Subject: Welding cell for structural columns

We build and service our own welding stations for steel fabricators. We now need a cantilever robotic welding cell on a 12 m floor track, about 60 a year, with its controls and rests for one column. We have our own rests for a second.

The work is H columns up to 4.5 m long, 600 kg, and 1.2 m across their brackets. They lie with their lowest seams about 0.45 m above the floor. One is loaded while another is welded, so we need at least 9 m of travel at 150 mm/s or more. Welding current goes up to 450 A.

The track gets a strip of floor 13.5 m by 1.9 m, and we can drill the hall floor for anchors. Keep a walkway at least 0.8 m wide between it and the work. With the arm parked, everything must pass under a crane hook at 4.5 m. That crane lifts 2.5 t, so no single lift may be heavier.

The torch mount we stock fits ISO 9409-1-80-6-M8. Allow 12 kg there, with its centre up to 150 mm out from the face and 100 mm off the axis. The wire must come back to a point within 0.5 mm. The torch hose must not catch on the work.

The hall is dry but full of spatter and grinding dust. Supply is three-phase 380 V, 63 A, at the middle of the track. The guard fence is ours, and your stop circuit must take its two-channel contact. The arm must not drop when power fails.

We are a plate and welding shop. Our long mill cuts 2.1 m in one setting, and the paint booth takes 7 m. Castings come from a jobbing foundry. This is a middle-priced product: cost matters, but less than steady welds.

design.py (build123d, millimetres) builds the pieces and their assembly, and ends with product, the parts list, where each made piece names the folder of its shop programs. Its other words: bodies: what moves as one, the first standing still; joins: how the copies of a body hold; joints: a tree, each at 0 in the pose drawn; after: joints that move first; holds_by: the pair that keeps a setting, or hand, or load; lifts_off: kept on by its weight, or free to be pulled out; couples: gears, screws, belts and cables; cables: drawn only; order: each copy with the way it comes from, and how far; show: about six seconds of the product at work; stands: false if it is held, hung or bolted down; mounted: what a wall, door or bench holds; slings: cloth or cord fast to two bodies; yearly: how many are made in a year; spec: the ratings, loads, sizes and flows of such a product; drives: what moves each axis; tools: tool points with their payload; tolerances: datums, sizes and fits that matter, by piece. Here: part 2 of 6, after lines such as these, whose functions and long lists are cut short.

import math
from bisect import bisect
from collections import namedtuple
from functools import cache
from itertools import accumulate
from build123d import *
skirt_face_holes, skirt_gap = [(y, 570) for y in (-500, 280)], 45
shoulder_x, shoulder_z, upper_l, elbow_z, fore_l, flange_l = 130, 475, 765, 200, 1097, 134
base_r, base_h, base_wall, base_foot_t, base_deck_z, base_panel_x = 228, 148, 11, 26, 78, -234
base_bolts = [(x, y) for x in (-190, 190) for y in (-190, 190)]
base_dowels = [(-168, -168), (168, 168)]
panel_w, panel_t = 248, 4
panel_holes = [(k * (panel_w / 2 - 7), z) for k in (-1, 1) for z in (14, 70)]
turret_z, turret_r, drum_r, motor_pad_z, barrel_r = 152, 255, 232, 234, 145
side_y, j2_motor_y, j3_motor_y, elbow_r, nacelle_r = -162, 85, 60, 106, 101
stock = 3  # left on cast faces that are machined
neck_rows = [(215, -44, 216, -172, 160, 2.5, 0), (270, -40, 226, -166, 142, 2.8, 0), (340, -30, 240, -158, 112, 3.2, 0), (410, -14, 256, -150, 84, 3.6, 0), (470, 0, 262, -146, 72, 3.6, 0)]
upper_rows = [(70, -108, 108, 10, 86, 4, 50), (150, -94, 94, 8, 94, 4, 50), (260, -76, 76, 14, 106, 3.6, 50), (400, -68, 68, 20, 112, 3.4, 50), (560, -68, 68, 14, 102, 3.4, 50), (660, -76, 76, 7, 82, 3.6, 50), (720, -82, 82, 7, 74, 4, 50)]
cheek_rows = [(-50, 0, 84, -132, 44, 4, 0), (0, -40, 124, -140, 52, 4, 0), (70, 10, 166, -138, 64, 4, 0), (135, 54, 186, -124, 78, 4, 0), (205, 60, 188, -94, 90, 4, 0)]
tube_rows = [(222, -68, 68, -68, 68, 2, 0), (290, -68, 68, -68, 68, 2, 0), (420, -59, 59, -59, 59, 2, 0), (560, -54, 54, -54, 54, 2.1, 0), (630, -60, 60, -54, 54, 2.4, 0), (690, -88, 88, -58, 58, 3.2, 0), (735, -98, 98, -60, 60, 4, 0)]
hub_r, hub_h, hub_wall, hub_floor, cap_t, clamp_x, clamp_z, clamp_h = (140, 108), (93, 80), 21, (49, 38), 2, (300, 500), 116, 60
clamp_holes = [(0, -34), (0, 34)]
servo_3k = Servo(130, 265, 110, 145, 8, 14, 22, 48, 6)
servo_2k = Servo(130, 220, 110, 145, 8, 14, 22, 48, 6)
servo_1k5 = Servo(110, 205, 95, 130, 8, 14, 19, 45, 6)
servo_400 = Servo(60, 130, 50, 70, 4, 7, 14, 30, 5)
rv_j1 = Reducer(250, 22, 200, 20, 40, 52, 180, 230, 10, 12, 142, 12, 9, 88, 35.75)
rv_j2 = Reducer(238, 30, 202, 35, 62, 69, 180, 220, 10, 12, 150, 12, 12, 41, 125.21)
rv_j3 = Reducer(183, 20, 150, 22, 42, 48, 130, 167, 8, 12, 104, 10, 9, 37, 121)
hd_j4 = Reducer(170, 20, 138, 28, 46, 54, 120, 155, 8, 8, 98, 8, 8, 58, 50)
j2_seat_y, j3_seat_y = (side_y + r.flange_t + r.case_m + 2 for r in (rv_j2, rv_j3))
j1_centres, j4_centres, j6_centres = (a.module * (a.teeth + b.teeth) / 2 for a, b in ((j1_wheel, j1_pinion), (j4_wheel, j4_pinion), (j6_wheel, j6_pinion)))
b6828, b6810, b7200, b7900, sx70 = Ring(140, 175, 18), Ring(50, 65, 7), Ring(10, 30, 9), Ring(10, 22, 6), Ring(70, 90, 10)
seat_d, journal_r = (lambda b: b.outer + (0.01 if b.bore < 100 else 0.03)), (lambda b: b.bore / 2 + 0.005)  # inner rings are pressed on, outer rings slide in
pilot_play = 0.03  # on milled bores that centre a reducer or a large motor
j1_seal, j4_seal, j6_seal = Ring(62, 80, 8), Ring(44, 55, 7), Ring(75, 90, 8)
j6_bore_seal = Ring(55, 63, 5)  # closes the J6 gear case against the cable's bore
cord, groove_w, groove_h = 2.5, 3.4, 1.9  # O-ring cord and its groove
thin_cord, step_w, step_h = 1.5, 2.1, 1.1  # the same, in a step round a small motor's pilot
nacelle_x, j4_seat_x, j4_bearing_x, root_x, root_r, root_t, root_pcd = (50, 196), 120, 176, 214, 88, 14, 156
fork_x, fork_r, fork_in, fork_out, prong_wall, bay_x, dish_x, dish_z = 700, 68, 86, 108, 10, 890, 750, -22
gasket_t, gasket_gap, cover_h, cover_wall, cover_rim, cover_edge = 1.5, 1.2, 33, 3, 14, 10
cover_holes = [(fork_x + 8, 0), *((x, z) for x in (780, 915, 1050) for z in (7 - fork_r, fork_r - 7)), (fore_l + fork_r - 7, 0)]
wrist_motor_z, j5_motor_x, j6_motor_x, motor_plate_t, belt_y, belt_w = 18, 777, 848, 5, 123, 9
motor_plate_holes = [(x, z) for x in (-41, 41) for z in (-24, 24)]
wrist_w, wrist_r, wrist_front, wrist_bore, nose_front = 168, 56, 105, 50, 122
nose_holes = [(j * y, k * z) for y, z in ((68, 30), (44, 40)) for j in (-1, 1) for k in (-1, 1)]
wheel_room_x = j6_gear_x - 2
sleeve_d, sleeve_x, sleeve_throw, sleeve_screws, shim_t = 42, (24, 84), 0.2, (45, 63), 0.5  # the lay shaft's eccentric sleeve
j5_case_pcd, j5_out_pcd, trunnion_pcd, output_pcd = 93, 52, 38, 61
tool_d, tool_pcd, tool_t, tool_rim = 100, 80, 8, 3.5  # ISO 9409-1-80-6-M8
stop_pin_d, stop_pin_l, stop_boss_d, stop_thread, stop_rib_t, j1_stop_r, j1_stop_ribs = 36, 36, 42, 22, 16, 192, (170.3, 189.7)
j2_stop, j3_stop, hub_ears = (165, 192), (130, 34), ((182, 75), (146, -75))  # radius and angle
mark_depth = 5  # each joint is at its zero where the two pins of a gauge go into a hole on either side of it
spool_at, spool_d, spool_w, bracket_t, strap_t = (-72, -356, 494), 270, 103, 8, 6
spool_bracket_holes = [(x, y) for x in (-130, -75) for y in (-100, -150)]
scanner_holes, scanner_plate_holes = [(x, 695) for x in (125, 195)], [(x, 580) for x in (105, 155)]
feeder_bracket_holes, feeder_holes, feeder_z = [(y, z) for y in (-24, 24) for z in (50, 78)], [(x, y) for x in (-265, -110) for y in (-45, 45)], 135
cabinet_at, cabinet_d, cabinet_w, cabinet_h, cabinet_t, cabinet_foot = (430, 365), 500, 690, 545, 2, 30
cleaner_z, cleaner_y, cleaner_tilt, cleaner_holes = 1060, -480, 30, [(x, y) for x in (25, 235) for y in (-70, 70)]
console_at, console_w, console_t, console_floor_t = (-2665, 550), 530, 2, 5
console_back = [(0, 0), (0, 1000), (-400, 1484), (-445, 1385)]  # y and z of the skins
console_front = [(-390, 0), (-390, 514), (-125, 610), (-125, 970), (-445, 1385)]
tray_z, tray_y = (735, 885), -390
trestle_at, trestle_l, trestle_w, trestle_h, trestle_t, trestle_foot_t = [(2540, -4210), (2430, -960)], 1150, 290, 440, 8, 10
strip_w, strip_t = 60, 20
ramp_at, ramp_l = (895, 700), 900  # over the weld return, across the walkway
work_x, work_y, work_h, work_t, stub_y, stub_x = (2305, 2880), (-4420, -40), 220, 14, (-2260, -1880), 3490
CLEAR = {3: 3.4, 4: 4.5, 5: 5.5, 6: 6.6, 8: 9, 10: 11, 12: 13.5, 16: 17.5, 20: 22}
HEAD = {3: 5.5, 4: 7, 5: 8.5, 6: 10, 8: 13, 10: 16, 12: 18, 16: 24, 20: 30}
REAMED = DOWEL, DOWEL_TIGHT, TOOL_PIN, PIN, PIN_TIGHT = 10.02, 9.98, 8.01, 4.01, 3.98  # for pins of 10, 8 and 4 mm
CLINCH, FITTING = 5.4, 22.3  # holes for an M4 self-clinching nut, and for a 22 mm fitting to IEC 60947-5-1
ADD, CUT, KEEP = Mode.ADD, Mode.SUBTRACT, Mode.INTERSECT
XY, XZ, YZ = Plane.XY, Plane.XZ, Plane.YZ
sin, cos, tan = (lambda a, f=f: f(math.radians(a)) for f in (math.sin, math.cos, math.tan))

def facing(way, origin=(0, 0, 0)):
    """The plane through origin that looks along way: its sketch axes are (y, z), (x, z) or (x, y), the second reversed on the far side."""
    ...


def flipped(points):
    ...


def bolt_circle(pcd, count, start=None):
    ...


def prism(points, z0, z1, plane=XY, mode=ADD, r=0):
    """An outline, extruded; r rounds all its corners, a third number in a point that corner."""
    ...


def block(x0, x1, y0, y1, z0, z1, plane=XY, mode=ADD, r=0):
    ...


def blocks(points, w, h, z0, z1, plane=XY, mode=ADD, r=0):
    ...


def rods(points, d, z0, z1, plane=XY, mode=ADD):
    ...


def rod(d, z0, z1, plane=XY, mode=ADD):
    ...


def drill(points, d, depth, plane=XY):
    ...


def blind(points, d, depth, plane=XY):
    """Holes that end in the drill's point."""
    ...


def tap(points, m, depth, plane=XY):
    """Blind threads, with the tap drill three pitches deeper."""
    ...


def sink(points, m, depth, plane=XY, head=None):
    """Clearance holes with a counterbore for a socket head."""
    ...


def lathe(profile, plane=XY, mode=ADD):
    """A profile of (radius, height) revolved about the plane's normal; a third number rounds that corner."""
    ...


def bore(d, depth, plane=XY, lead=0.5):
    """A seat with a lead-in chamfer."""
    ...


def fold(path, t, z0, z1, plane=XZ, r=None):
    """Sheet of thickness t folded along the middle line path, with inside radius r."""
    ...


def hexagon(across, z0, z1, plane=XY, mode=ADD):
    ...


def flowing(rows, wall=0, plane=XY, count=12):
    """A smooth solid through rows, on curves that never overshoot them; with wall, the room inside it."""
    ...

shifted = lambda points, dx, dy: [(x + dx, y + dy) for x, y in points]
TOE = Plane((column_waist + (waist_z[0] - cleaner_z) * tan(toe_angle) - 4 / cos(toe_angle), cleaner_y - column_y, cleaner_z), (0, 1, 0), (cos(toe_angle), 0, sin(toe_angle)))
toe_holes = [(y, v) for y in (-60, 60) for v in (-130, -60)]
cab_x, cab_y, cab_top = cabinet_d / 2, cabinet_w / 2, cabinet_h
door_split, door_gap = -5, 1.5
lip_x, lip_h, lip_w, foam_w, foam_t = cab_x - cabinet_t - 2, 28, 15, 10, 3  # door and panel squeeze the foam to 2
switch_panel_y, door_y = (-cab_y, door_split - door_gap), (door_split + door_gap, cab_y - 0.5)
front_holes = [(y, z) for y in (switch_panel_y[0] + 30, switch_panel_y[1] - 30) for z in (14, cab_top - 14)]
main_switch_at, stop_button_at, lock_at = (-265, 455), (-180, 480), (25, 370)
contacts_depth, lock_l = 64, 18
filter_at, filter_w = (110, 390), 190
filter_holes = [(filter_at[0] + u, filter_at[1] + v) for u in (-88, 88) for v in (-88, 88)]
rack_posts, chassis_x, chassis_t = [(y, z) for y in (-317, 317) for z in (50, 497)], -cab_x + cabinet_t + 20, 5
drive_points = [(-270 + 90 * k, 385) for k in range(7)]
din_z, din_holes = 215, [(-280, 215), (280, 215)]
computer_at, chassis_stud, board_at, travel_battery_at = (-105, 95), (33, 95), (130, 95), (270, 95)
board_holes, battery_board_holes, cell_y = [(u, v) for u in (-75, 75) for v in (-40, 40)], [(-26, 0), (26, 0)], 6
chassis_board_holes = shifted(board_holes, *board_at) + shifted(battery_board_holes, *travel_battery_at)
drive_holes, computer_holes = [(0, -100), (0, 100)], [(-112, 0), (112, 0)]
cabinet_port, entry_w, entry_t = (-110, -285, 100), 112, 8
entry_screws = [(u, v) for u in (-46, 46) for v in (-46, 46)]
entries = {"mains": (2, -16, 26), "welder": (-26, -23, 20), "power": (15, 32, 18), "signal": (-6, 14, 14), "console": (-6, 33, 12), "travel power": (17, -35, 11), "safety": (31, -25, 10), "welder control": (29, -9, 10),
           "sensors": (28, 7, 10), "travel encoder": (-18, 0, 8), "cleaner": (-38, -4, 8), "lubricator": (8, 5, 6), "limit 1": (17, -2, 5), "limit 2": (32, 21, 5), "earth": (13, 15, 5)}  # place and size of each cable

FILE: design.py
@cache
def make_cabinet_hood():
    with BuildPart() as p:
        t = cabinet_t
        fold([(t / 2 - cab_x, 0), (t / 2 - cab_x, cab_top - t / 2), (lip_x - t / 2, cab_top - t / 2), (lip_x - t / 2, cab_top - lip_h)], t, t - cab_y, cab_y - t)
        drill(front_holes[1::2], CLINCH, t, YZ.offset(lip_x))
        drill(rack_posts, CLEAR[6], t, YZ.offset(t - cab_x))
    return p.part


@cache
def make_cabinet_side():
    with BuildPart() as p:
        block(-cab_x, cab_x - cabinet_t, 0, cab_top, -cabinet_t / 2, cabinet_t / 2, XZ, r=4)
        blocks([filter_at], 150, 150, -2, 2, XZ, CUT, 6)
        drill(filter_holes, CLINCH, 4, XZ.offset(2))
    return p.part


@cache
def make_cabinet_lip():
    with BuildPart() as p:
        block(-lip_w / 2, lip_w / 2, lip_h, cab_top - lip_h, -cabinet_t, 0, YZ)
    return p.part


@cache
def make_cabinet_gasket():
    with BuildPart() as p:
        w, h = cabinet_w - 28, cab_top - 2 * lip_h
        blocks([(0, cab_top / 2)], w + 2 * foam_w, h + 2 * foam_w, 0, foam_t, YZ)
        blocks([(0, cab_top / 2)], w, h, 0, foam_t, YZ, CUT)
    return p.part


@cache
def make_entry_plate():
    with BuildPart() as p:  # it seals and grips each cable
        blocks([(0, 0)], entry_w, entry_w, 0, entry_t, r=8)
        rod(cabinet_port[2] - 1, -cabinet_t, 0)
        drill(entry_screws, CLEAR[4], entry_t, XY.offset(entry_t))
        for u, v, d in entries.values():
            drill([(u, v)], d, entry_t + cabinet_t, XY.offset(entry_t))
    return p.part


@cache
def make_switch_panel():
    with BuildPart() as p:
        block(*switch_panel_y, 0, cab_top, 0, cabinet_t, YZ, r=3)
        drill(front_holes, CLEAR[4], cabinet_t, YZ.offset(cabinet_t))
        drill([main_switch_at, stop_button_at], FITTING, cabinet_t, YZ.offset(cabinet_t))
        blocks(shifted([main_switch_at], 0, 11), 3.2, 3.9, 0, cabinet_t, YZ, CUT)  # keyway to IEC 60947-5-1
    return p.part


@cache
def make_door_stop():
    with BuildPart() as p:  # behind the switch panel's edge; the lock's cam bears on it
        block(door_split - 30, door_split + 10, 30, cab_top - 30, -cabinet_t, 0, YZ, r=3)
    return p.part


@cache
def make_hinge_pin():
    with BuildPart() as p:
        lathe([(0, -25), (5, -25), (5, 0), (2.95, 0), (2.95, 17), (2, 18), (0, 18)])
        block(-17, 0, -5, -1, -25, 0)
    return p.part


@cache
def make_hinge_socket():
    with BuildPart() as p:
        rod(10, 0, 25)
        block(-3, 0, -19, 0, 0, 25)
        rod(6, 0, 20, mode=CUT)
    return p.part


@cache
def make_cabinet_door():
    with BuildPart() as p:
        block(*door_y, 0, cab_top, 0, cabinet_t, YZ, r=3)
        drill([lock_at], FITTING, cabinet_t, YZ.offset(cabinet_t))
    return p.part


@cache
def make_chassis_plate():
    with BuildPart() as p:
        block(-325, 325, 35, 510, 0, chassis_t, YZ, r=5)
        face = YZ.offset(chassis_t)
        drill(rack_posts, CLEAR[6], chassis_t, face)
        drill([q for at in drive_points for q in shifted(drive_holes, *at)] + din_holes + shifted(computer_holes, *computer_at), 5, chassis_t, face)
        drill(chassis_board_holes, 3, chassis_t, face)
        drill([chassis_stud], 6, chassis_t, face)
    return p.part


def spacer(across, length, m, stud):
    with BuildPart() as p:
        hexagon(across, 0, length)
        drill([(0, 0)], m, length - 2 if stud else length, XY.offset(length))
        if stud:
            rod(m, -stud, 0)
    return p.part


@cache
def make_chassis_spacer():
    return spacer(13, 20, 6, 0)


@cache
def make_board_spacer():
    return spacer(5.5, 10, 3, 3)


@cache
def make_skirt_spacer():
    return spacer(10, skirt_gap, 6, 10)


@cache
def make_cabinet_foot():
    with BuildPart() as p:
        lathe([(0, -14), (4, -14), (4, 0), (25, 0), (25, cabinet_foot), (4, cabinet_foot), (4, cabinet_foot - 14), (0, cabinet_foot - 14)])
    return p.part


@cache
def make_servo_drive():
    with BuildPart() as p:
        block(-38, 38, -108, 108, 0, 4)
        block(-38, 38, -90, 90, 4, 190, r=4)
        blocks([(x, 0) for x in range(-30, 0, 8)], 4, 182, 10, 100, mode=CUT)
        blocks([(-18, y) for y in (-55, 0, 55)] + [(18, y) for y in (-50, 40)], 16, 40, 190, 204)
        drill(drive_holes, CLEAR[5], 4, XY.offset(4))
    return p.part


@cache
def make_computer():
    with BuildPart() as p:
        block(-122, 122, -45, 45, 0, 3)
        block(-100, 100, -50, 50, 3, 150, r=4)
        blocks([(x, 0) for x in range(-84, 90, 14)], 7, 102, 138, 150, mode=CUT)
        drill(computer_holes, CLEAR[5], 3, XY.offset(3))
    return p.part


@cache
def make_din_rail():
    with BuildPart() as p:  # EN 60715, 35 x 7.5
        half = [(13.5, 0), (13.5, 6.5), (17.5, 6.5), (17.5, 7.5), (12.5, 7.5), (12.5, 1)]
        prism(half + [(-u, v) for u, v in half[::-1]], -310, 310, YZ)
        drill([(y, 0) for y, _ in din_holes], CLEAR[5], 1, XY.offset(1))
    return p.part


def rail_unit(w, h, depth):
    """A housing that snaps on the top-hat rail, with a row of terminals above and below."""
    with BuildPart() as p:
        block(-w / 2, w / 2, -h / 2, h / 2, 4.5, depth - 18)
        block(-w / 2, w / 2, -h / 2 + 18, h / 2 - 18, depth - 18, depth)
        block(-w, w, -17.5, 17.5, 6.5, 7.5, mode=CUT)
        block(-w, w, -16.9, 16.9, 0, 6.5, mode=CUT)
        drill([(x, y) for x in range(8 - w // 2, w // 2 - 4, 12) for y in (9 - h / 2, h / 2 - 9)], 6.5, 8, XY.offset(depth - 18))
    return p.part


rail_units = {"Welder breaker": (-280, 54, 84, 76), "Welder contactor": (-220, 56, 100, 110), "Breaker": (-160, 54, 84, 76), "Contactor": (-100, 56, 86, 96), "Power supply": (-25, 70, 104, 126),
              "Safety relay": (55, 68, 100, 114), "IO module": (170, 146, 100, 70), "Brake release unit": (275, 54, 90, 76)}


@cache
def make_rail_unit(name):
    return rail_unit(*rail_units[name][1:])


@cache
def make_filter(depth):
    with BuildPart() as p:  # with or without a fan behind it
        blocks([(0, 0)], filter_w, filter_w, 0, 6, r=5)
        blocks([(0, 0)], 160, 160, 6, 22, r=8)
        blocks([(x, 0) for x in range(-60, 61, 15)], 7, 140, 12, 22, mode=CUT, r=3)
        blocks([(0, 0)], 148, 148, -depth, 0, r=8)
        drill(shifted(filter_holes, -filter_at[0], -filter_at[1]), CLEAR[4], 6, XY.offset(6))
    return p.part


def panel_part(profile):
    """A 22 mm panel fitting: its front, on a threaded barrel."""
    with BuildPart() as p:
        lathe([(0, -34), (11, -34), (11, 0), *profile])
    return p.part


@cache
def make_stop_button():
    return panel_part([(15, 0), (15, 12), (10, 12), (10, 20), (20, 22), (20, 32, 8), (0, 32)])


@cache
def make_override_button():
    return panel_part([(15, 0), (15, 10), (11.5, 10), (11.5, 13, 2), (0, 13)])


@cache
def make_main_switch():
    with BuildPart() as p:
        add(panel_part([(34, 0), (32, 14, 3), (0, 14)]))
        block(-9, 9, -36, 30, 14, 40, r=6)
        block(-1.5, 1.5, 10, 12.7, 0.2 - cabinet_t, 0)  # keeps it from turning
    return p.part


def rear_block(w, h):
    """The contacts behind a panel fitting."""
    with BuildPart() as p:
        blocks([(0, 0)], w, h, -contacts_depth, -20, r=3)
        rod(22, -35, -20, mode=CUT)
    return p.part


@cache
def make_main_switch_contacts():
    return rear_block(50, 64)


@cache
def make_stop_button_contacts():
    return rear_block(30, 42)


def lock_spindle(play):
    """Its outline in the lock's barrel; play makes the room for it."""
    return [(0, -lock_l - 0.2), (5 + play, -lock_l - 0.2), (5 + play, -12 - play), (7 + play, -12 - play), (7 + play, play - 8), (5 + play, play - 8), (5 + play, 6), (0, 6)]


@cache
def make_cam_lock():
    with BuildPart() as p:
        lathe([(0, -lock_l), (11, -lock_l), (11, 0), (15, 0), (13, 6), (0, 6)])
        lathe(lock_spindle(0.05), mode=CUT)
    return p.part


@cache
def make_lock_spindle():
    with BuildPart() as p:
        lathe(lock_spindle(0))
        blocks([(0, 0)], 6, 6, -lock_l - 3, -lock_l)
        block(-1, 1, -3.5, 3.5, 0, 6, mode=CUT)
        drill([(0, 0)], 4, 8, facing("-Z", (0, 0, -lock_l - 3)))
    return p.part


@cache
def make_lock_cam():
    with BuildPart() as p:  # it bears behind two sheets, toward x
        z, grip = -lock_l - 0.2, -2 * cabinet_t
        prism([(-9, z), (-9, z - 3), (20, z - 3), (29, grip - 3), (45, grip - 3), (45, grip), (27, grip), (18, z)], -9, 9, XZ)
        blocks([(0, 0)], 6.05, 6.05, z - 3, z, mode=CUT)
        for side in (-1, 1):  # ramps that draw the door on to its gasket
            prism([(3 * side, grip), (9 * side, grip), (9 * side, grip - 2)], 24, 45, YZ, CUT)
    return p.part


@cache
def make_panel_nut():
    with BuildPart() as p:
        hexagon(28, 0, 6)
        rod(22, 0, 6, mode=CUT)
    return p.part


board_t, brake_board_size, battery_board_size = 1.6, (160, 90), (60, 38)


def bare_board(size, holes):
    with BuildPart() as p:
        blocks([(0, 0)], *size, 0, board_t)
        drill(holes, 3.2, board_t, XY.offset(board_t))
    return p.part


@cache
def make_brake_board():
    return bare_board(brake_board_size, board_holes)


@cache
def make_battery_board():
    return bare_board(battery_board_size, battery_board_holes + [(x, cell_y) for x in (-8.5, 8.5)])


CLEANER = Plane((TOE.origin.X + 125, TOE.origin.Y, cleaner_z + 3), (cos(cleaner_tilt), 0, -sin(cleaner_tilt)), (sin(cleaner_tilt), 0, cos(cleaner_tilt)))


@cache
def make_cleaner_bracket():
    with BuildPart() as p:
        on = lambda plane, *at: (plane.from_local_coords(at).X, plane.from_local_coords(at).Z)
        fold([on(TOE, 0, -160, 3), on(TOE, 0, -1.1, 3), on(CLEANER, 0.8, 0, -3), on(CLEANER, 260, 0, -3)], strap_t, -TOE.origin.Y - 90, -TOE.origin.Y + 90, r=9)
        drill(toe_holes, CLEAR[10], strap_t, TOE.offset(strap_t))
        drill(cleaner_holes, CLEAR[8], strap_t, CLEANER)
    return p.part


@cache
def make_torch_cleaner():
    with BuildPart() as p:
        block(10, 300, -90, 90, 0, 10, r=5)
        block(40, 150, -110, 110, 10, 320, r=5)
        block(150, 290, -50, 50, 10, 70, r=4)
        rods([(185, -78)], 62, 170, 300)
        block(150, 185, -98, -58, 180, 260)
        rods([(125, 35), (200, 35)], 20, 0, 140, XZ)
        drill(cleaner_holes, CLEAR[8], 10, XY.offset(10))
    return p.part


@cache
def make_cleaner_head():
    with BuildPart() as p:
        block(150, 275, -44, 100, 110, 235, r=4)
        block(150, 225, -40, 30, 235, 295, r=6)
        block(150, 250, 45, 100, 235, 310, r=4)
        prism([(205, 72), (255, 50), (255, 95)], 280, 312, mode=CUT)
        rods([(245, 0)], 22, 235, 305)
        rods([(230, 10)], 64, 70, 110)
    return p.part


@cache
def make_air_regulator():
    with BuildPart() as p:
        block(120, 150, -114, -110, -90, 24)
        block(110, 170, -162, -112, -110, -60, r=4)
        rods([(140, -137)], 44, -190, -110)
        rods([(140, -137)], 32, -60, -25)
        rods([(140, -85)], 40, 162, 176, XZ)
    return p.part


# ---- Console: about the middle of its back edge
console_half = console_w / 2 - console_t


def along(a, b, t=0.0):
    """The plane of the skin between two corners, looking to the right of a to b; its second axis runs from a."""
    run = Vector(0, b[0] - a[0], b[1] - a[1]).normalized()
    normal = Vector(0, run.Z, -run.Y)
    return Plane(Vector(0, *a) + normal * t, (-1, 0, 0), normal)


SCREEN = along(*console_back[1:3], console_t / 2)
HATCH, LOW_DOOR = along(console_front[4], console_front[3], console_t / 2), along(console_front[1], console_front[0], console_t / 2)
SLOPE = along(console_front[2], console_front[1], console_t / 2)
hatch_box, low_door_box = (225, 30, 480), (200, 60, 450)  # half width, from, to
lid_holes = lambda half, v0, v1: [(u, v1 - 12) for u in (12 - half, half - 12)]  # two screws hold a lid's foot, and the lock its head
screen_v, button_v, lid_lock_v, console_port = 350, 90, 60, (80, 40)
console_buttons = {"Stop button": (170, button_v), "Override button": (-170, button_v)}
screen_holes = [(u, screen_v + v) for u in (-215, 215) for v in (-150, 150)]


@cache
def make_console_side():
    with BuildPart() as p:
        grown = [(4, 0), (4, 1002, 6), (-401, 1491, 6), (-450, 1384, 6), (-129, 968), (-129, 613), (-394, 517, 6), (-394, 0)]
        prism(grown, -console_t / 2, console_t / 2, YZ)
    return p.part


@cache
def make_console_back():
    with BuildPart() as p:
        fold(console_back[:3] + [(console_back[3][0] + 2, console_back[3][1] + 4.4)], console_t, -console_half, console_half, YZ)
        blocks([(0, screen_v)], 400, 270, -console_t, 0, SCREEN, CUT, 6)
        drill(screen_holes, CLINCH, console_t, SCREEN)
        drill(console_buttons.values(), FITTING, console_t, SCREEN)
        drill([(0, console_port[0])], console_port[1], 4, XZ.offset(2))
    return p.part


@cache
def make_console_front():
    with BuildPart() as p:
        fold(console_front, console_t, -console_half, console_half, YZ)
        for plane, (half, v0, v1) in ((HATCH, hatch_box), (LOW_DOOR, low_door_box)):
            block(25 - half, half - 25, v0 + 25, v1 - 25, -console_t, 0, plane, CUT, 6)
            drill(lid_holes(half, v0, v1), CLINCH, console_t, plane)
        blocks([(u, 140) for u in range(-48, 49, 12)], 5, 120, -console_t, 0, SLOPE, CUT, 2)  # grille
    return p.part


def console_lid(half, v0, v1, rows):
    with BuildPart() as p:
        block(-half, half, v0, v1, 0, console_t, r=4)
        drill(lid_holes(half, v0, v1), CLEAR[4], console_t, XY.offset(console_t))
        drill([(0, v0 + lid_lock_v)], FITTING, console_t, XY.offset(console_t))
        blocks([(u, v) for u in range(-150, 151, 25) for v in rows], 5, 45, 0, console_t, mode=CUT, r=2)
    return p.part


@cache
def make_console_hatch():
    return console_lid(*hatch_box, (200, 380))


@cache
def make_console_door():
    return console_lid(*low_door_box, (230, 340))


@cache
def make_console_floor():
    with BuildPart() as p:
        block(-console_w / 2 - 10, console_w / 2 + 10, -440, 30, 0, console_floor_t, r=12)
        drill([(x, y) for x in (-150, 150) for y in (-330, -90)], CLEAR[12], console_floor_t, XY.offset(console_floor_t))  # for floor anchors
    return p.part


tray_half, tray_back = console_half - 25, console_front[2][0] - console_t / 2


@cache
def make_keyboard_tray():
    with BuildPart() as p:
        x, y = tray_half - console_t / 2, tray_y + console_t / 2
        fold([(-x, tray_back), (-x, y), (x, y), (x, tray_back)], console_t, tray_z[0] + console_t, tray_z[1] - console_t, XY)
    return p.part


@cache
def make_tray_plate():
    with BuildPart() as p:
        block(-tray_half, tray_half, tray_y, tray_back, 0, console_t, r=4)
        drill([(0, tray_back - 30)], FITTING, console_t, XY.offset(console_t))  # for the keyboard's lead
    return p.part


@cache
def make_console_crest():
    with BuildPart() as p:
        with BuildSketch() as s:
            with BuildLine():
                Polyline((-console_half, 30), (-console_half, 0), (console_half, 0), (console_half, 30))
                ThreePointArc((console_half, 30), (0, 90), (-console_half, 30))
            make_face()
        extrude(s.sketch, console_t, dir=(0, 0, 1))
    return p.part


@cache
def make_touch_screen():
    with BuildPart() as p:
        blocks([(0, 0)], 456, 326, 0, 8, r=10)
        blocks([(0, 0)], 398, 268, -55, 0, r=6)
        blocks([(0, 0)], 380, 260, 7, 8, mode=CUT)
        drill(shifted(screen_holes, 0, -screen_v), CLEAR[4], 8, XY.offset(8))
    return p.part


# ---- Trestles and work
trestle_top = trestle_h - trestle_t
rest_stop_x, rest_stop_holes = trestle_l / 2 - 5, [(-75, y) for y in (-30, 30)]


@cache
def make_trestle_side():
    with BuildPart() as p:
        x = trestle_l / 2
        prism([(-x, trestle_foot_t), (170 - x, trestle_foot_t), (180 - x, 22), (x - 180, 22), (x - 170, trestle_foot_t), (x, trestle_foot_t), (x, trestle_top), (-x, trestle_top)], -trestle_t / 2, trestle_t / 2, XZ)
    return p.part


@cache
def make_trestle_end():
    with BuildPart() as p:
        block(trestle_t - trestle_w / 2, trestle_w / 2 - trestle_t, trestle_foot_t, trestle_top, -trestle_t / 2, trestle_t / 2, YZ)
    return p.part


@cache
def make_trestle_top():
    with BuildPart() as p:
        blocks([(0, 0)], trestle_l, trestle_w, 0, trestle_t)
        drill(shifted(rest_stop_holes, rest_stop_x, 0), 8, trestle_t, XY.offset(trestle_t))
    return p.part


@cache
def make_trestle_foot():
    with BuildPart() as p:
        blocks([(0, 0)], 210, 510, 0, trestle_foot_t)
        drill([(0, -210), (0, 210)], CLEAR[16], trestle_foot_t, XY.offset(trestle_foot_t))  # for floor anchors
    return p.part


@cache
def make_trestle_strip():
    with BuildPart() as p:
        blocks([(0, 0)], trestle_l - 10, strip_w, 0, strip_t)
    return p.part


@cache
def make_trestle_stop():
    with BuildPart() as p:  # rolled angle 100 x 100 x 10; it comes off when a bracket lies on the rest
        prism([(-100, 0), (0, 0), (0, 100), (-10, 100), (-10, 10, 12), (-100, 10)], -50, 50, XZ)
        drill(rest_stop_holes, CLEAR[8], 10, XY.offset(10))
    return p.part


@cache
def make_cable_ramp():
    with BuildPart() as p:  # open below, so that it goes over the cable
        prism([(-150, 0), (-15, 0), (-15, 28), (15, 28), (15, 0), (150, 0), (150, 4), (30, 40), (-30, 40), (-150, 4)], 0, ramp_l, YZ)
        sink([(x, y) for x in (60, ramp_l - 60) for y in (-90, 90)], 8, 40, XY.offset(40), 30)  # for floor anchors
    return p.part


work_z = trestle_h + strip_t


@cache
def make_workpiece():
    with BuildPart() as p:  # a welded H column lying on its flange edges, with a stub beam and end plates
        (x0, x1), (y0, y1), t, top, web = work_x, work_y, work_t, work_z + work_h, work_z + work_h / 2
        for x in (x0, x1 - t):
            block(x, x + t, y0, y1, work_z, top)
        block(x0, x1, y0, y1, web - 5, web + 5)
        block(x0 + 40, x1 + 330, y0 - 24, y0, work_z - 8, top - 8)
        block(x0 + 50, x1 + 180, y1, y1 + 20, work_z - 70, top + 115)
        prism([(y1, work_z - 70), (y1, top + 110), (y1 - 150, top + 110), (y1 - 210, top + 50), (y1 - 210, work_z - 70)], x1, x1 + t, YZ)
        prism([(y1, work_z), (y1 - 330, work_z), (y1 - 260, work_z - 80), (y1, work_z - 80)], x1 - 110, x1 - 110 + t, YZ)
        for y in (stub_y[0], stub_y[1] - t):
            block(x1, stub_x, y, y + t, work_z, top)
        block(x1, stub_x, *stub_y, web - 5, web + 5)
        block(x0, x1, stub_y[0], stub_y[0] + t, web, top)
    return p.part


work_clamp_at, work_clamp_l = (work_x[0], -300, work_z + work_h / 2), 50


@cache
def make_work_clamp():
    with BuildPart() as p:  # takes the weld current back
        lathe([(0, 0), (36, 0), (36, 28, 4), (13, 28), (13, work_clamp_l), (0, work_clamp_l)])
    return p.part


# ---- Arm castings: the outside with its stock, the cored rooms with their prints, then the machining
UPRIGHT = Plane((0, 0, 0), (0, 0, 1), (0, 1, 0))  # rows along z, parted at y = 0
J1_SEAT = facing("-Z", (0, 0, turret_z))
J1_MOTOR = facing("+Z", (-j1_centres, 0, motor_pad_z))
J2_SEAT, J2_MOTOR = facing("-Y", (shoulder_x, j2_seat_y, shoulder_z)), facing("+Y", (shoulder_x, j2_motor_y, shoulder_z))
J3_SEAT, J3_MOTOR = facing("-Y", (0, j3_seat_y, 0)), facing("+Y", (0, j3_motor_y, 0))
J4_AXIS, J4_SEAT = facing("+X", (0, 0, elbow_z)), facing("+X", (j4_seat_x, 0, elbow_z))
J4_BACK, J4_MOTOR = facing("-X", (nacelle_x[0], 0, elbow_z)), facing("-X", (nacelle_x[0], -j4_centres, elbow_z))
PANEL = facing("-X", (base_panel_x, 0, 0))
j1_floor = turret_z - rv_j1.out
recess = lambda r: r.flange_t + r.case_m  # a reducer's flange and screw heads lie this deep
case_holes, out_holes = (lambda r: bolt_circle(r.case_pcd, r.case_n)), (lambda r: bolt_circle(r.out_pcd, r.out_n, 360 / r.out_n / 2))
dowel_hole = lambda r: [(r.out_pcd / 2, 0)]
dowel_slot, dowel_slot_r, dowel_slot_h = (11, DOWEL), 4.5, 13  # the reducer's pilot centres a link, so the dowel only clocks it, in a radial slot
motor_holes = lambda s: bolt_circle(s.pcd, 4)
o_ring_d, motor_thread = (lambda s: s.pilot + 8.5), (lambda s: 2 * s.screw - 2 * (s.side >= 100))
j1_tube_holes, j1_tube_ring_d = bolt_circle(84, 3), 69.5
base_stud, turret_stud, elbow_stud = (-83, 30), (-168, -84), (-68, 0)  # earth bonds across the joints
j1_port, j2_port, j3_port, j4_ports, port_depth = (-102, -125), (85, 0), (68, 0), [(62, 0), (0, 68)], 26  # M8 grease ports; J2 and J3 have a second in the hub
j1_vent, vent_recess_d, vent_recess_h = bolt_circle(109, 1, 120), 116, 2  # at the top of the hanging J1 case
J2_STOP = facing("-Y", (shoulder_x + j2_stop[0] * sin(j2_stop[1]), side_y + 2, shoulder_z + j2_stop[0] * cos(j2_stop[1])))
J3_STOP = facing("-Y", (j3_stop[0] * cos(j3_stop[1]), side_y + 2, j3_stop[0] * sin(j3_stop[1])))
radial = lambda plane, r, angle, z: Plane(plane.location * Rot(0, 0, angle) * facing("+X", (r, 0, z)).location)
marks = {"Base": [radial(XY, base_r, 0, base_h - 10)], "Turret": [radial(XY, turret_r + 1, 0, turret_z + 7), radial(J2_SEAT, barrel_r - 1, 0, 30)],
         "Upper arm": [radial(XY, hub_r[0], -90, 12), radial(XY.shift_origin((upper_l, 0, 0)), hub_r[1], 45, 12)],
         "Elbow housing": [radial(J3_SEAT, elbow_r, 135, 20), radial(J4_AXIS, nacelle_r, 90, nacelle_x[1] - 10)], "J4 shaft": [radial(XY, root_r + 1, 90, root_x - 8)],
         "Forearm": [facing("+Z", (fore_l, (fork_in + fork_out) / 2, fork_r + 1))], "Wrist": [facing("+Z", (0, 64, wrist_r + 1))],
         "Wrist nose": [radial(XY, wrist_w / 2 + 1, 180, 5.5)], "Tool flange": [radial(XY, tool_d / 2 + 1, 180, tool_t / 2)]}
# Machined seats
base_seat_d, base_pilot_h, lug_spot_d, base_window, base_window_z, base_window_r, base_window_l = 200, 6, 38, (216, 46), 43, 11, 50
j1_pilot_l, j1_motor_bore_l, j1_seal_mouth, j1_seal_z, j2_face_d, j3_face_d, j3_motor_bore_l, hub_pilot_h, clamp_pad_w, j4_pilot_l, j4_way_d = 36, 25, 211.5, 228, 246, 160, 26, 5, 40, 30, 50
j2_face_low = 72  # below the axis the J2 motor's face ends in a step, short of the neck's wall
root_pilot_d, root_pilot_h, root_neck_r, root_groove_w, motor_window, motor_window_r, j5_pilot_d = 120, 5, 71, 8, 66, 6.5, 80
torch_way_d, torch_way_z, dish_t, case_thread = 36, -44, 6, 18
j5_recess_d, j5_recess_h, trunnion_pilot_d, wheel_room_d, plug_seat_d, bevel_room_d = 70, 4, 28, 102, 42, 36


def zero_marks(name):
    for plane in marks[name]:
        blind([(0, 0)], PIN, mark_depth + 1, plane)


def stop_boss(plane, depth):
    """It stands out of the casting by the stock, and reaches so deep into it."""
    lathe([(0, stock), (stop_boss_d / 2, stock), (stop_boss_d / 2 + 2, -depth), (0, -depth)], plane)


def stop_seat(plane):
    rod(stop_boss_d + 8, 0, 10, plane, CUT)
    tap([(0, 0)], 16, stop_thread, plane)


def reducer_seat(r, plane):
    bore(r.flange_d + 2, recess(r), plane.offset(recess(r)))
    bore(r.pilot + pilot_play, r.back + 3, plane)
    tap(case_holes(r), r.case_m, case_thread, plane)


def face_groove(d, plane):
    r0, r1 = (d - groove_w) / 2, (d + groove_w) / 2
    lathe([(r0, 0), (r1, 0), (r1, -groove_h), (r0, -groove_h)], plane, CUT)


def motor_seat(s, plane, depth):
    bore(s.pilot + pilot_play * (s.pilot > 100), depth, plane)
    tap(motor_holes(s), s.screw, motor_thread(s), plane)
    if s.side >= 100:
        face_groove(o_ring_d(s), plane)
    else:
        rod(s.pilot + 2 * step_w, -step_h, 0, plane, CUT)


@cache
def base_outside():
    with BuildPart() as p:
        top = base_h
        lathe([(0, -stock), (base_r + 2, -stock), (base_r - 2, top, 3), (base_r - 2 - base_wall, top, 3), (base_r - 4 - base_wall, j1_floor - 8, 8), (104, j1_floor - 8, 4), (102, j1_floor + base_pilot_h + stock), (0, j1_floor + base_pilot_h + stock)])
        with BuildSketch(XY.offset(-stock)):
            with PolarLocations(0, 2, 45, 180):
                SlotCenterToCenter(2 * math.hypot(*base_bolts[0]), 62)
        extrude(amount=base_foot_t + 2 * stock, taper=2)
        with BuildSketch(XY.offset(-stock)):
            with Locations((base_panel_x - stock - 3 + 30, 0)):
                RectangleRounded(60, panel_w + 10, 8)
        extrude(amount=88, taper=2)
        with BuildSketch(XY.offset(j1_floor - 10)):
            for a in j1_stop_ribs:
                with Locations(Rot(0, 0, a) * Pos(j1_stop_r + 3, 0)):
                    RectangleRounded(54, stop_rib_t + 2, 4)
        extrude(amount=top - j1_floor + 6, taper=1.5)
    return p.part


@cache
def base_rooms():
    with BuildPart() as p:
        lathe([(0, -30), (base_r - 30, -30), (base_r - 30, 12, 3), (base_r - base_wall, 14, 5), (base_r - base_wall - 1, base_deck_z + 2, 8), (104, base_deck_z + 2), (102, base_deck_z - stock), (28, base_deck_z - stock), (27, 135), (0, 135)])
        with PolarLocations(164, 6, 30):  # ribs under the deck
            with Locations((0, 0, 62)):
                Box(116, 9, 50, mode=CUT)
        blocks([(0, -base_window_z)], base_window[0] - 2 * stock, base_window[1] - 2 * stock, -base_window_l - 2, -8, PANEL, r=base_window_r)
    return p.part


@cache
def make_base():
    with BuildPart() as p:
        add(base_outside())
        add(base_rooms(), mode=CUT)
        block(-300, 300, -300, 300, -10, 0, mode=CUT)
        rod(base_seat_d, base_deck_z - 10, base_deck_z, mode=CUT)
        rod(220, j1_floor + base_pilot_h, j1_floor + 20, mode=CUT)
        bore(rv_j1.out_d + pilot_play, base_pilot_h, XY.offset(j1_floor + base_pilot_h))
        rod(j1_seal.bore, 60, j1_floor, mode=CUT)
        drill([(0, 0)], vent_recess_d, vent_recess_h, XY.offset(j1_floor))
        drill(j1_vent, 5, 30, XY.offset(j1_floor))
        drill(flipped(out_holes(rv_j1)), CLEAR[rv_j1.out_m], 30, XY.offset(j1_floor))
        blocks(dowel_hole(rv_j1), *dowel_slot, -dowel_slot_h, 0, XY.offset(j1_floor), CUT, dowel_slot_r)
        tap(flipped(j1_tube_holes), 5, 10, facing("-Z", (0, 0, base_deck_z)))
        face_groove(j1_tube_ring_d, facing("-Z", (0, 0, base_deck_z)))
        tap(flipped([base_stud]), 6, 14, facing("-Z", (0, 0, base_deck_z)))
        drill(base_bolts, CLEAR[20], 40, XY.offset(base_foot_t))
        drill(base_dowels, DOWEL, 40, XY.offset(base_foot_t + stock))
        rods(base_bolts, lug_spot_d, base_foot_t, base_foot_t + 10, mode=CUT)
        block(-135, 135, -100, 10, 0, 10, PANEL, CUT)
        blocks([(0, -base_window_z)], *base_window, -base_window_l, 0, PANEL, CUT, base_window_r)
        tap(flipped(panel_holes), 5, 10, PANEL)
        zero_marks("Base")
    return p.part


@cache
def j2_barrel():
    with BuildPart() as p:
        near, far = -side_y - 2 + stock, -j2_motor_y - stock
        lathe([(0, near), (barrel_r - 4, near), (barrel_r + 1, 0), (barrel_r - 2, far + 8, 22), (122, far + 6), (120, far), (0, far)], facing("-Y", (shoulder_x, 0, shoulder_z)))
    return p.part


@cache
def turret_outside():
    with BuildPart() as p:
        lathe([(0, turret_z - 6), (turret_r - 13, turret_z - 6), (turret_r, turret_z - 2), (turret_r, turret_z + 16, 6), (drum_r + 2, turret_z + 22, 8), (drum_r - 4, 220, 20), (0, 232)])
        add(flowing(neck_rows, plane=UPRIGHT))
        add(j2_barrel())
        stop_boss(J2_STOP, 34)
        prism([(-197, 0), (-194, 70, 10), (-60, 70, 10), (-56, 0), (-60, -168, 10), (-142, -168, 10), (-194, -70, 10)], 205, motor_pad_z + stock + 4)
        for side in (-1, 1):  # draft on the pad
            prism([(0, motor_pad_z + stock + 3), (side * 180, motor_pad_z + 1.5), (side * 180, 250), (0, 250)], -200, -50, YZ, CUT)
    return p.part


@cache
def turret_rooms():
    with BuildPart() as gears:
        low = turret_z - stock
        lathe([(0, low - 36), (turret_r - 12, low - 26), (turret_r - 12, low), (drum_r - 10, low), (drum_r - 15, 209, 10), (184, 210, 10), (182, 168, 6), (136, 166, 4), (134, low), (97, low), (97, 183, 3), (170, 183, 6), (170, 210, 6), (36, 212), (36, 240), (0, 240)])
        blocks([(j1_stop_r + 10, 0)], stop_boss_d + 20, stop_boss_d, low, 215, mode=CUT, r=12)
    with BuildPart() as arch:
        add(flowing(neck_rows, 11, UPRIGHT))
        block(-110, 300, -200, 200, 200, 233, mode=CUT)
        add(j2_barrel(), mode=CUT)
        rod(stop_boss_d, -34, 0, J2_STOP, CUT)
        prism([(-120, 246), (0, 243), (70, 246), (70, 316), (0, 320), (-120, 316)], -85, 40, YZ, r=0)
        rod(72, 225, 250)
    with BuildPart() as barrel:
        seat = -j2_seat_y
        lathe([(0, 200), (rv_j2.flange_d / 2 - 3, 200), (rv_j2.flange_d / 2 - 2, seat + stock), (rv_j2.pilot / 2 - stock, seat + stock), (rv_j2.pilot / 2 - stock, seat - 31), (barrel_r - 13, seat - 38, 8),
               (barrel_r - 14, 18 - j2_motor_y, 12), (100, 22 - j2_motor_y), (51, 22 - j2_motor_y), (50, -125), (0, -125)], facing("-Y", (shoulder_x, 0, shoulder_z)))
    return [gears.part + arch.part, barrel.part]


@cache
def make_turret():
    with BuildPart() as p:
        add(turret_outside())
        add(turret_rooms(), mode=CUT)
        rod(540, 0, 10, J1_SEAT, CUT)
        bore(rv_j1.pilot + pilot_play, j1_pilot_l, J1_SEAT)
        tap(case_holes(rv_j1), rv_j1.case_m, case_thread, J1_SEAT)
        rod(j1_seal.outer, 200, j1_seal_z, mode=CUT)
        lathe([(0, 0), (j1_seal.outer / 2 + 1, 0), (j1_seal.outer / 2, 1), (0, 1)], XY.offset(j1_seal_mouth), CUT)  # lead-in
        tap([(j1_stop_r, 0)], 16, stop_thread, J1_SEAT)
        stop_seat(J2_STOP)
        block(-205, -52, -175, 80, motor_pad_z, 245, mode=CUT)
        motor_seat(servo_2k, J1_MOTOR, j1_motor_bore_l)
        drill([j1_port], 8, port_depth, XY.offset(motor_pad_z))
        tap(spool_bracket_holes, 8, 14, XY.offset(motor_pad_z))
        tap([turret_stud], 6, 14, XY.offset(motor_pad_z))
        rod(300, recess(rv_j2), recess(rv_j2) + 10, J2_SEAT, CUT)
        reducer_seat(rv_j2, J2_SEAT)
        block(-j2_face_d / 2, j2_face_d / 2, -j2_face_d / 2, j2_face_low, 0, 10, J2_MOTOR, CUT)
        motor_seat(servo_3k, J2_MOTOR, 30)
        drill([j2_port], 8, port_depth, J2_MOTOR)
        tap(flipped(scanner_plate_holes), 6, 12, facing("+Y", (0, j2_motor_y, 0)))
        zero_marks("Turret")
    return p.part


hubs = [(XY, rv_j2, hub_r[0], hub_h[0], hub_floor[0]), (Plane((upper_l, 0, 0), (-1, 0, 0), (0, 0, 1)), rv_j3, hub_r[1], hub_h[1], hub_floor[1])]
hub_depth = lambda r: r.out - recess(r) - 2  # from the hub's face to the reducer's output
cap_holes = lambda radius: bolt_circle(2 * radius - hub_wall - 2, 3, 180)


@cache
def upper_arm_outside():
    with BuildPart() as p:
        add(flowing(upper_rows, count=16))
        for plane, r, radius, h, floor in hubs:
            lathe([(0, -stock), (radius - 2, -stock), (radius, 50), (radius - 2, h + stock), (0, h + stock)], plane)
        for (plane, *_), (reach, angle) in zip(hubs, hub_ears):
            for height in (-42, 8):
                with BuildSketch(plane.offset(50)):
                    with Locations(Rot(0, 0, angle) * Pos(reach - 25, 0)):
                        RectangleRounded(50, stop_rib_t + 10, 6)
                extrude(amount=height, taper=2)
        with BuildSketch(XY.offset(72)):
            with Locations(*[(x, 0) for x in clamp_x]):
                SlotOverall(94, 34, rotation=90)
        extrude(amount=clamp_z + stock - 72, taper=2)
    return p.part


@cache
def upper_arm_rooms():
    with BuildPart() as p:
        add(flowing(upper_rows, 8, count=16))
        blocks([(x, 0) for x in clamp_x], 26, 140, 92, 130, mode=CUT)
        for plane, r, radius, h, floor in hubs:
            rod(2 * (radius - hub_wall + 10), 0, 150, plane, CUT)
            lathe([(0, floor + stock), (radius - hub_wall - 1, floor + stock, 6), (radius - hub_wall, h + 30), (0, h + 30)], plane)
            block(-36, 36, floor + 10, h - 14, radius - 40, radius + 4, Plane(plane.origin, plane.y_dir, plane.x_dir), r=6)  # holds the core
    return p.part


@cache
def upper_arm_pockets():
    with BuildPart() as p:
        for plane, r, radius, h, floor in hubs:
            depth, step = hub_depth(r) - stock, r.pilot / 2 + 2 - stock
            lathe([(0, depth), (r.out_d / 2 - stock - 0.5, depth), (r.out_d / 2 - stock, depth - hub_pilot_h), (step - 1, depth - hub_pilot_h), (step, -stock - 1), (0, -stock - 1)], plane)
    return p.part


@cache
def make_upper_arm():
    with BuildPart() as p:
        add(upper_arm_outside())
        add([upper_arm_rooms(), upper_arm_pockets()], mode=CUT)
        block(-150, upper_l + 150, -150, 150, -10, 0, mode=CUT)
        for plane, r, radius, h, floor in hubs:
            under = facing("-Z", plane.origin)
            bore(r.pilot + 4, hub_depth(r) - hub_pilot_h, under)
            bore(r.out_d + pilot_play, hub_pilot_h, under.offset(hub_pilot_h - hub_depth(r)))
            rod(2 * radius + 2, h, h + 4, plane, CUT)
            rod(r.out_pcd + HEAD[r.out_m] + 6, floor, floor + 10, plane, CUT)
            drill(out_holes(r), CLEAR[r.out_m], 30, plane.offset(floor))
            blocks(dowel_hole(r), *dowel_slot, 0, dowel_slot_h, plane.offset(hub_depth(r)), CUT, dowel_slot_r)
            drill([(0, 0)], 8, port_depth, plane.offset(floor))
            tap(cap_holes(radius), 5, 10, plane.offset(h))
        for x in clamp_x:
            blocks([(x, 0)], clamp_pad_w, 100, clamp_z, clamp_z + 10, mode=CUT)
            tap(clamp_holes, 6, 14, facing("+Z", (x, 0, clamp_z)))
        zero_marks("Upper arm")
    return p.part


@cache
def nacelle():
    with BuildPart() as p:
        back, front = nacelle_x[0] - stock, nacelle_x[1] + stock
        lathe([(0, back - 4), (nacelle_r - 2, back - 4), (nacelle_r + 2, 110, 60), (nacelle_r - 3, front + 4), (0, front + 4)], J4_AXIS)
        prism([(back, -110), (back - 2.5, 0), (back, 110), (front, 110), (front + 2.5, 0), (front, -110)], 0, 2 * elbow_z, mode=KEEP)  # draft on both ends
    return p.part


@cache
def elbow_outside():
    with BuildPart() as p:
        near, far = -side_y - 2 + stock, -j3_motor_y - stock
        lathe([(0, near), (elbow_r - 2, near), (elbow_r + 2, 0), (elbow_r, far + 7, 16), (78, far + 5), (76, far), (0, far)], XZ)
        add(flowing(cheek_rows, plane=UPRIGHT))
        add(nacelle())
        stop_boss(J3_STOP, 40)
    return p.part

@cache
def elbow_rooms():
    with BuildPart() as joint:
        add(flowing(cheek_rows, 8, UPRIGHT))
        add(nacelle(), mode=CUT)
        rod(stop_boss_d + 4, -40, 0, J3_STOP, CUT)
        block(-120, 220, -170, 120, 150, 220, mode=CUT)
        seat = -j3_seat_y
        rod(2 * elbow_r - 10, seat - 26, 170, XZ, CUT)
        rod(2 * elbow_r - 30, -100, 21 - j3_motor_y, XZ, CUT)
        lathe([(0, 195), (rv_j3.flange_d / 2 - 3, 195), (rv_j3.flange_d / 2 - 2, seat + stock), (rv_j3.pilot / 2 - stock, seat + stock), (rv_j3.pilot / 2 - stock, seat - 24), (elbow_r - 9, seat - 30, 6),
               (elbow_r - 9, 15 - j3_motor_y, 10), (72, 22 - j3_motor_y), (44, 22 - j3_motor_y), (43, -95), (0, -95)], XZ)
    with BuildPart() as gears:
        lathe([(0, 15), (23, 17), (23, 66), (nacelle_r - 9, 66, 3), (nacelle_r - 9, 92, 5), (hd_j4.pilot / 2 - stock, 96), (hd_j4.pilot / 2 - stock, j4_seat_x + stock), (hd_j4.flange_d / 2 - 2, j4_seat_x + stock), (hd_j4.flange_d / 2 - 2, 230), (0, 233)], J4_AXIS)
    return [joint.part, gears.part]


@cache
def make_elbow_housing():
    with BuildPart() as p:
        add(elbow_outside())
        add(elbow_rooms(), mode=CUT)
        rod(230, recess(rv_j3), recess(rv_j3) + 10, J3_SEAT, CUT)
        reducer_seat(rv_j3, J3_SEAT)
        stop_seat(J3_STOP)
        rod(j3_face_d, 0, 10, J3_MOTOR, CUT)
        motor_seat(servo_1k5, J3_MOTOR, j3_motor_bore_l)
        drill([j3_port], 8, port_depth, J3_MOTOR)
        tap([elbow_stud], 6, 14, J3_MOTOR)
        rod(2 * nacelle_r + 4, nacelle_x[1], nacelle_x[1] + 10, J4_AXIS, CUT)
        bore(seat_d(b6828), nacelle_x[1] - j4_bearing_x + 1, J4_AXIS.offset(nacelle_x[1]))  # the ring floats
        rod(hd_j4.flange_d + 1, j4_seat_x, j4_bearing_x, J4_AXIS, CUT)
        bore(hd_j4.pilot + pilot_play, j4_pilot_l, J4_SEAT)
        tap(case_holes(hd_j4), hd_j4.case_m, case_thread, J4_SEAT)
        block(-140, 140, -110, 82, 0, 10, J4_BACK, CUT)
        bore(j4_seal.outer, j4_seal.width, J4_BACK)
        rod(j4_way_d, -18, 0, J4_BACK, CUT)
        motor_seat(servo_400, J4_MOTOR, 18)
        drill(j4_ports, 8, port_depth, J4_BACK)
        tap(flipped(feeder_bracket_holes), 6, 10, J4_BACK)
        zero_marks("Elbow housing")
    return p.part


def prong(inset=0):
    """Side outline of the fork, its gaskets and its covers."""
    r = fork_r - inset
    with BuildSketch() as s:
        Polygon((fork_x + inset, 0), (fork_x + inset + 3, -r), (fore_l, -r), (fore_l, r), (fork_x + inset + 3, r), align=None)
        fillet(s.vertices().filter_by_position(Axis.X, fork_x + inset + 1, fork_x + 30), 32 - inset)
        fillet(s.vertices().sort_by(Axis.X)[0], 200)
        with Locations((fore_l, 0)):
            Circle(r)
    return s.sketch


@cache
def forearm_outside():
    with BuildPart() as p:
        extrude(XZ * prong(), fork_out + 10, both=True)
        prism([(-fork_out - 5, 0), (-fork_out - 2, -80), (fork_out + 2, -80), (fork_out + 5, 0), (fork_out + 2, 80), (-fork_out - 2, 80)], fork_x - 10, fore_l + 80, YZ, KEEP)
        add(flowing(tube_rows, count=18))
        lathe([(0, root_x - stock - 3), (root_r, root_x - stock), (root_r, root_x + root_t + 1), (0, root_x + root_t + 5)], YZ)
    return p.part


FORK = {1: facing("+Y", (0, fork_out, 0)), -1: facing("-Y", (0, -fork_out, 0))}
wrist_motors = {1: facing("+Y", (j5_motor_x, fork_out, wrist_motor_z)), -1: facing("-Y", (j6_motor_x, -fork_out, wrist_motor_z))}
J5_SIDE = {side: FORK[side].shift_origin((fore_l, side * fork_out, 0)) for side in FORK}


def prong_pocket(motor_x):
    """What is hollow between a prong's rim, its motor pad and its bearing boss."""
    with BuildSketch() as s:
        add(prong(cover_rim))
        with Locations((motor_x, wrist_motor_z + 20)):
            RectangleRounded(96, 120, 8, mode=CUT)
        with Locations((fore_l + 20, 0)):
            RectangleRounded(150, 150, 50, mode=CUT)
        with Locations((fork_x, 0)):
            Rectangle(76, 150, mode=CUT)
    return s.sketch


@cache
def forearm_rooms():
    with BuildPart() as p:
        add(flowing(tube_rows, 6, count=18))
        block(200, 235, -80, 80, -80, 80, mode=CUT)
        lathe([(0, 170), (50, 172), (50, 224), (57, 240), (0, 240)], YZ)
        prism([(722, -56), (dish_x - dish_t, -56), (dish_x - dish_t, dish_z + 6), (bay_x - 6, dish_z + 6), (bay_x - 6, 61), (722, 61)], -fork_in, fork_in, XZ, r=4)
        prism([(dish_x, -90), (fore_l + 95, -90), (fore_l + 98, 0), (fore_l + 95, 90), (bay_x, 90), (bay_x, dish_z, 10), (dish_x, dish_z, 2)], -fork_in, fork_in, XZ)
        rods([(0, torch_way_z)], torch_way_d, dish_x - 26, dish_x + 4, YZ)
        for side, d in ((1, j5_pilot_d), (-1, b6810.outer)):
            for sketch, y in ((prong(cover_rim), fork_out + stock), (prong_pocket(wrist_motors[side].origin.X), fork_in + prong_wall)):
                extrude(XZ.offset(-side * y) * sketch, fork_out + 30 - y, dir=(0, side, 0))
            blocks([(0, 0)], motor_window - 2 * stock, motor_window - 2 * stock, -24, 10, wrist_motors[side], r=motor_window_r)
            rod(d - 2 * stock, -24, 10, J5_SIDE[side])
    return p.part


@cache
def make_forearm():
    with BuildPart() as p:
        add(forearm_outside())
        add(forearm_rooms(), mode=CUT)
        rod(200, root_x - 15, root_x, YZ, CUT)
        bore(root_pilot_d, root_pilot_h, facing("-X", (root_x, 0, 0)))
        rods(bolt_circle(root_pcd, 8), CLEAR[6], root_x, root_x + 20, YZ, CUT)
        lathe([(root_neck_r, 0), (100, 0), (100, root_groove_w), (root_neck_r, root_groove_w)], YZ.offset(root_x + root_t), CUT)
        for side in FORK:
            block(fork_x - 5, fore_l + 75, -75, 75, 0, 10, FORK[side], CUT)
            tap(cover_holes, 4, 8, FORK[side])
            blocks([(0, 0)], motor_window, motor_window, -24, 0, wrist_motors[side], CUT, motor_window_r)
            tap(motor_plate_holes, 4, 8, wrist_motors[side])
        bore(j5_pilot_d, 24, J5_SIDE[1])
        tap(bolt_circle(j5_case_pcd, 6), 4, 8, J5_SIDE[1])
        bore(seat_d(b6810), 24, J5_SIDE[-1])  # the ring floats
        zero_marks("Forearm")
    return p.part


@cache
def wrist_outside():
    with BuildPart() as p:
        half, r = wrist_w / 2 + stock, wrist_r + 4
        rod(2 * r, -half - 2, half + 2, XZ)
        prism([(0, -r), (wrist_front + stock, -r), (wrist_front + stock + 2, 0), (wrist_front + stock, r), (0, r)], -half - 2, half + 2, XZ)
        prism([(-half - 1, 0), (-half + 1, -wrist_r, 26), (half - 1, -wrist_r, 26), (half + 1, 0), (half - 1, wrist_r, 26), (-half + 1, wrist_r, 26)], -70, 120, YZ, KEEP)
    return p.part


@cache
def wrist_rooms():
    with BuildPart() as p:
        prism([(-85, 0), (-83, -30), (62, -30, 8), (62, 58, 8), (-83, 58)], -75, 75)
        lathe([(0, 50), (28, 50), (28, 88, 3), (45, 88, 3), (45, 140), (0, 142)], YZ)
    return p.part


WRIST_FRONT, LAY_BACK = facing("+X", (wrist_front, 0, 0)), facing("-X", (-wrist_r + 8, -j6_centres, 0))
WRIST_SIDE = {1: facing("+Y", (0, wrist_w / 2, 0)), -1: facing("-Y", (0, -wrist_w / 2, 0))}
lay_back, SLEEVE = LAY_BACK.origin.X, facing("+X", (wrist_front, -j6_centres, sleeve_throw))
sleeve_screw_points = [(x, -j6_centres) for x in sleeve_screws]


@cache
def make_wrist():
    with BuildPart() as p:
        add(wrist_outside())
        add(wrist_rooms(), mode=CUT)
        for side in WRIST_SIDE.values():
            block(-70, 120, -70, 70, 0, 10, side, CUT)
        block(-100, 100, -70, 70, 0, 10, WRIST_FRONT, CUT)
        bore(wheel_room_d, wrist_front - wheel_room_x, WRIST_FRONT)
        bore(j6_bore_seal.outer, j6_bore_seal.width, YZ.offset(wheel_room_x))
        bore(sleeve_d + 0.01, wrist_front - sleeve_x[0] + shim_t, SLEEVE)
        drill(sleeve_screw_points, 6, wrist_r, XY.offset(wrist_r))
        tap(nose_holes, 5, 10, WRIST_FRONT)
        bore(j5_recess_d, j5_recess_h, WRIST_SIDE[1])
        tap(bolt_circle(j5_out_pcd, 6), 5, 10, WRIST_SIDE[1].offset(-j5_recess_h))
        rod(trunnion_pilot_d, -20, 0, WRIST_SIDE[-1], CUT)
        tap(bolt_circle(trunnion_pcd, 4), 4, 8, WRIST_SIDE[-1])
        rod(plug_seat_d, 0, 14, LAY_BACK, CUT)
        drill([(0, 0)], bevel_room_d, sleeve_x[0] - lay_back, LAY_BACK)
        zero_marks("Wrist")
    return p.part


# ---- Bought drives: a motor's flange face lies on z = 0 with its shaft toward +z, a reducer's case flange with its output toward +z
@cache
def make_motor(s):
    with BuildPart() as p:
        half, brake, cap = s.side / 2, -0.6 * s.length, -0.82 * s.length
        blocks([(0, 0)], s.side, s.side, brake, 0, r=0.08 * s.side)
        blocks([(1.2 * x, 1.2 * y) for x, y in motor_holes(s)], 0.2 * s.pcd / math.sqrt(2) + HEAD[s.screw] + 2, 0.2 * s.pcd / math.sqrt(2) + HEAD[s.screw] + 2, brake, -s.flange, mode=CUT, r=HEAD[s.screw] / 2)
        lathe([(0, 3), (s.pilot / 2 - 0.6, 3), (s.pilot / 2 - 0.02, 2.4), (s.pilot / 2 - 0.02, -1), (0.46 * s.side, -1), (0.46 * s.side, cap), (0.36 * s.side, cap - 2), (0.35 * s.side, -s.length, 0.06 * s.side), (0, -s.length)])
        blocks([(0, y) for y in (0.36 * s.side, -0.36 * s.side)], 0.26 * s.side, 0.28 * s.side, 3 - s.length, cap - 3, r=2)  # power and encoder sockets
        drill(motor_holes(s), CLEAR[s.screw], s.flange)
        lathe([(0, 4), (s.shaft / 2 + 0.03, 4), (s.shaft / 2 + 0.03, 0.05 - s.flange), (half / 2 + 0.5, 0.05 - s.flange), (half / 2 + 0.5, brake + 9.95), (s.shaft / 2 + 0.03, brake + 9.95), (s.shaft / 2 + 0.03, cap), (0, cap)], mode=CUT)
    return p.part


@cache
def make_rotor(s):
    with BuildPart() as p:
        r, brake = s.shaft / 2 - 0.005, -0.6 * s.length
        lathe([(0, s.out), (r - 0.5, s.out), (r, s.out - 0.5), (r, -s.flange), (s.side / 4, -s.flange), (s.side / 4, brake + 10), (r, brake + 10), (r, 1 - 0.82 * s.length), (0, 1 - 0.82 * s.length)])
        block(0, s.shaft / 2 + 0.4 * s.key, 0.01 - s.key / 2, s.key / 2 - 0.01, 6, s.out - 1)
    return p.part


pilot_ring_z, face_ring_d = 6, lambda r: r.out_pcd - r.out_m - 8  # a reducer comes with an O-ring on its pilot and one in its output face


def race(r, play):
    """The output of a reducer with the ring of its main bearing; play makes the room for it."""
    a, b = r.out_d / 2 - 0.02 + play, r.out_d / 2 + 5 + play
    return [(0, -r.back), (a, -r.back), (a, -play), (b, -play), (b, r.flange_t + play), (a, r.flange_t + play), (a, r.out - 0.5), (a - 0.5, r.out), (0, r.out)]
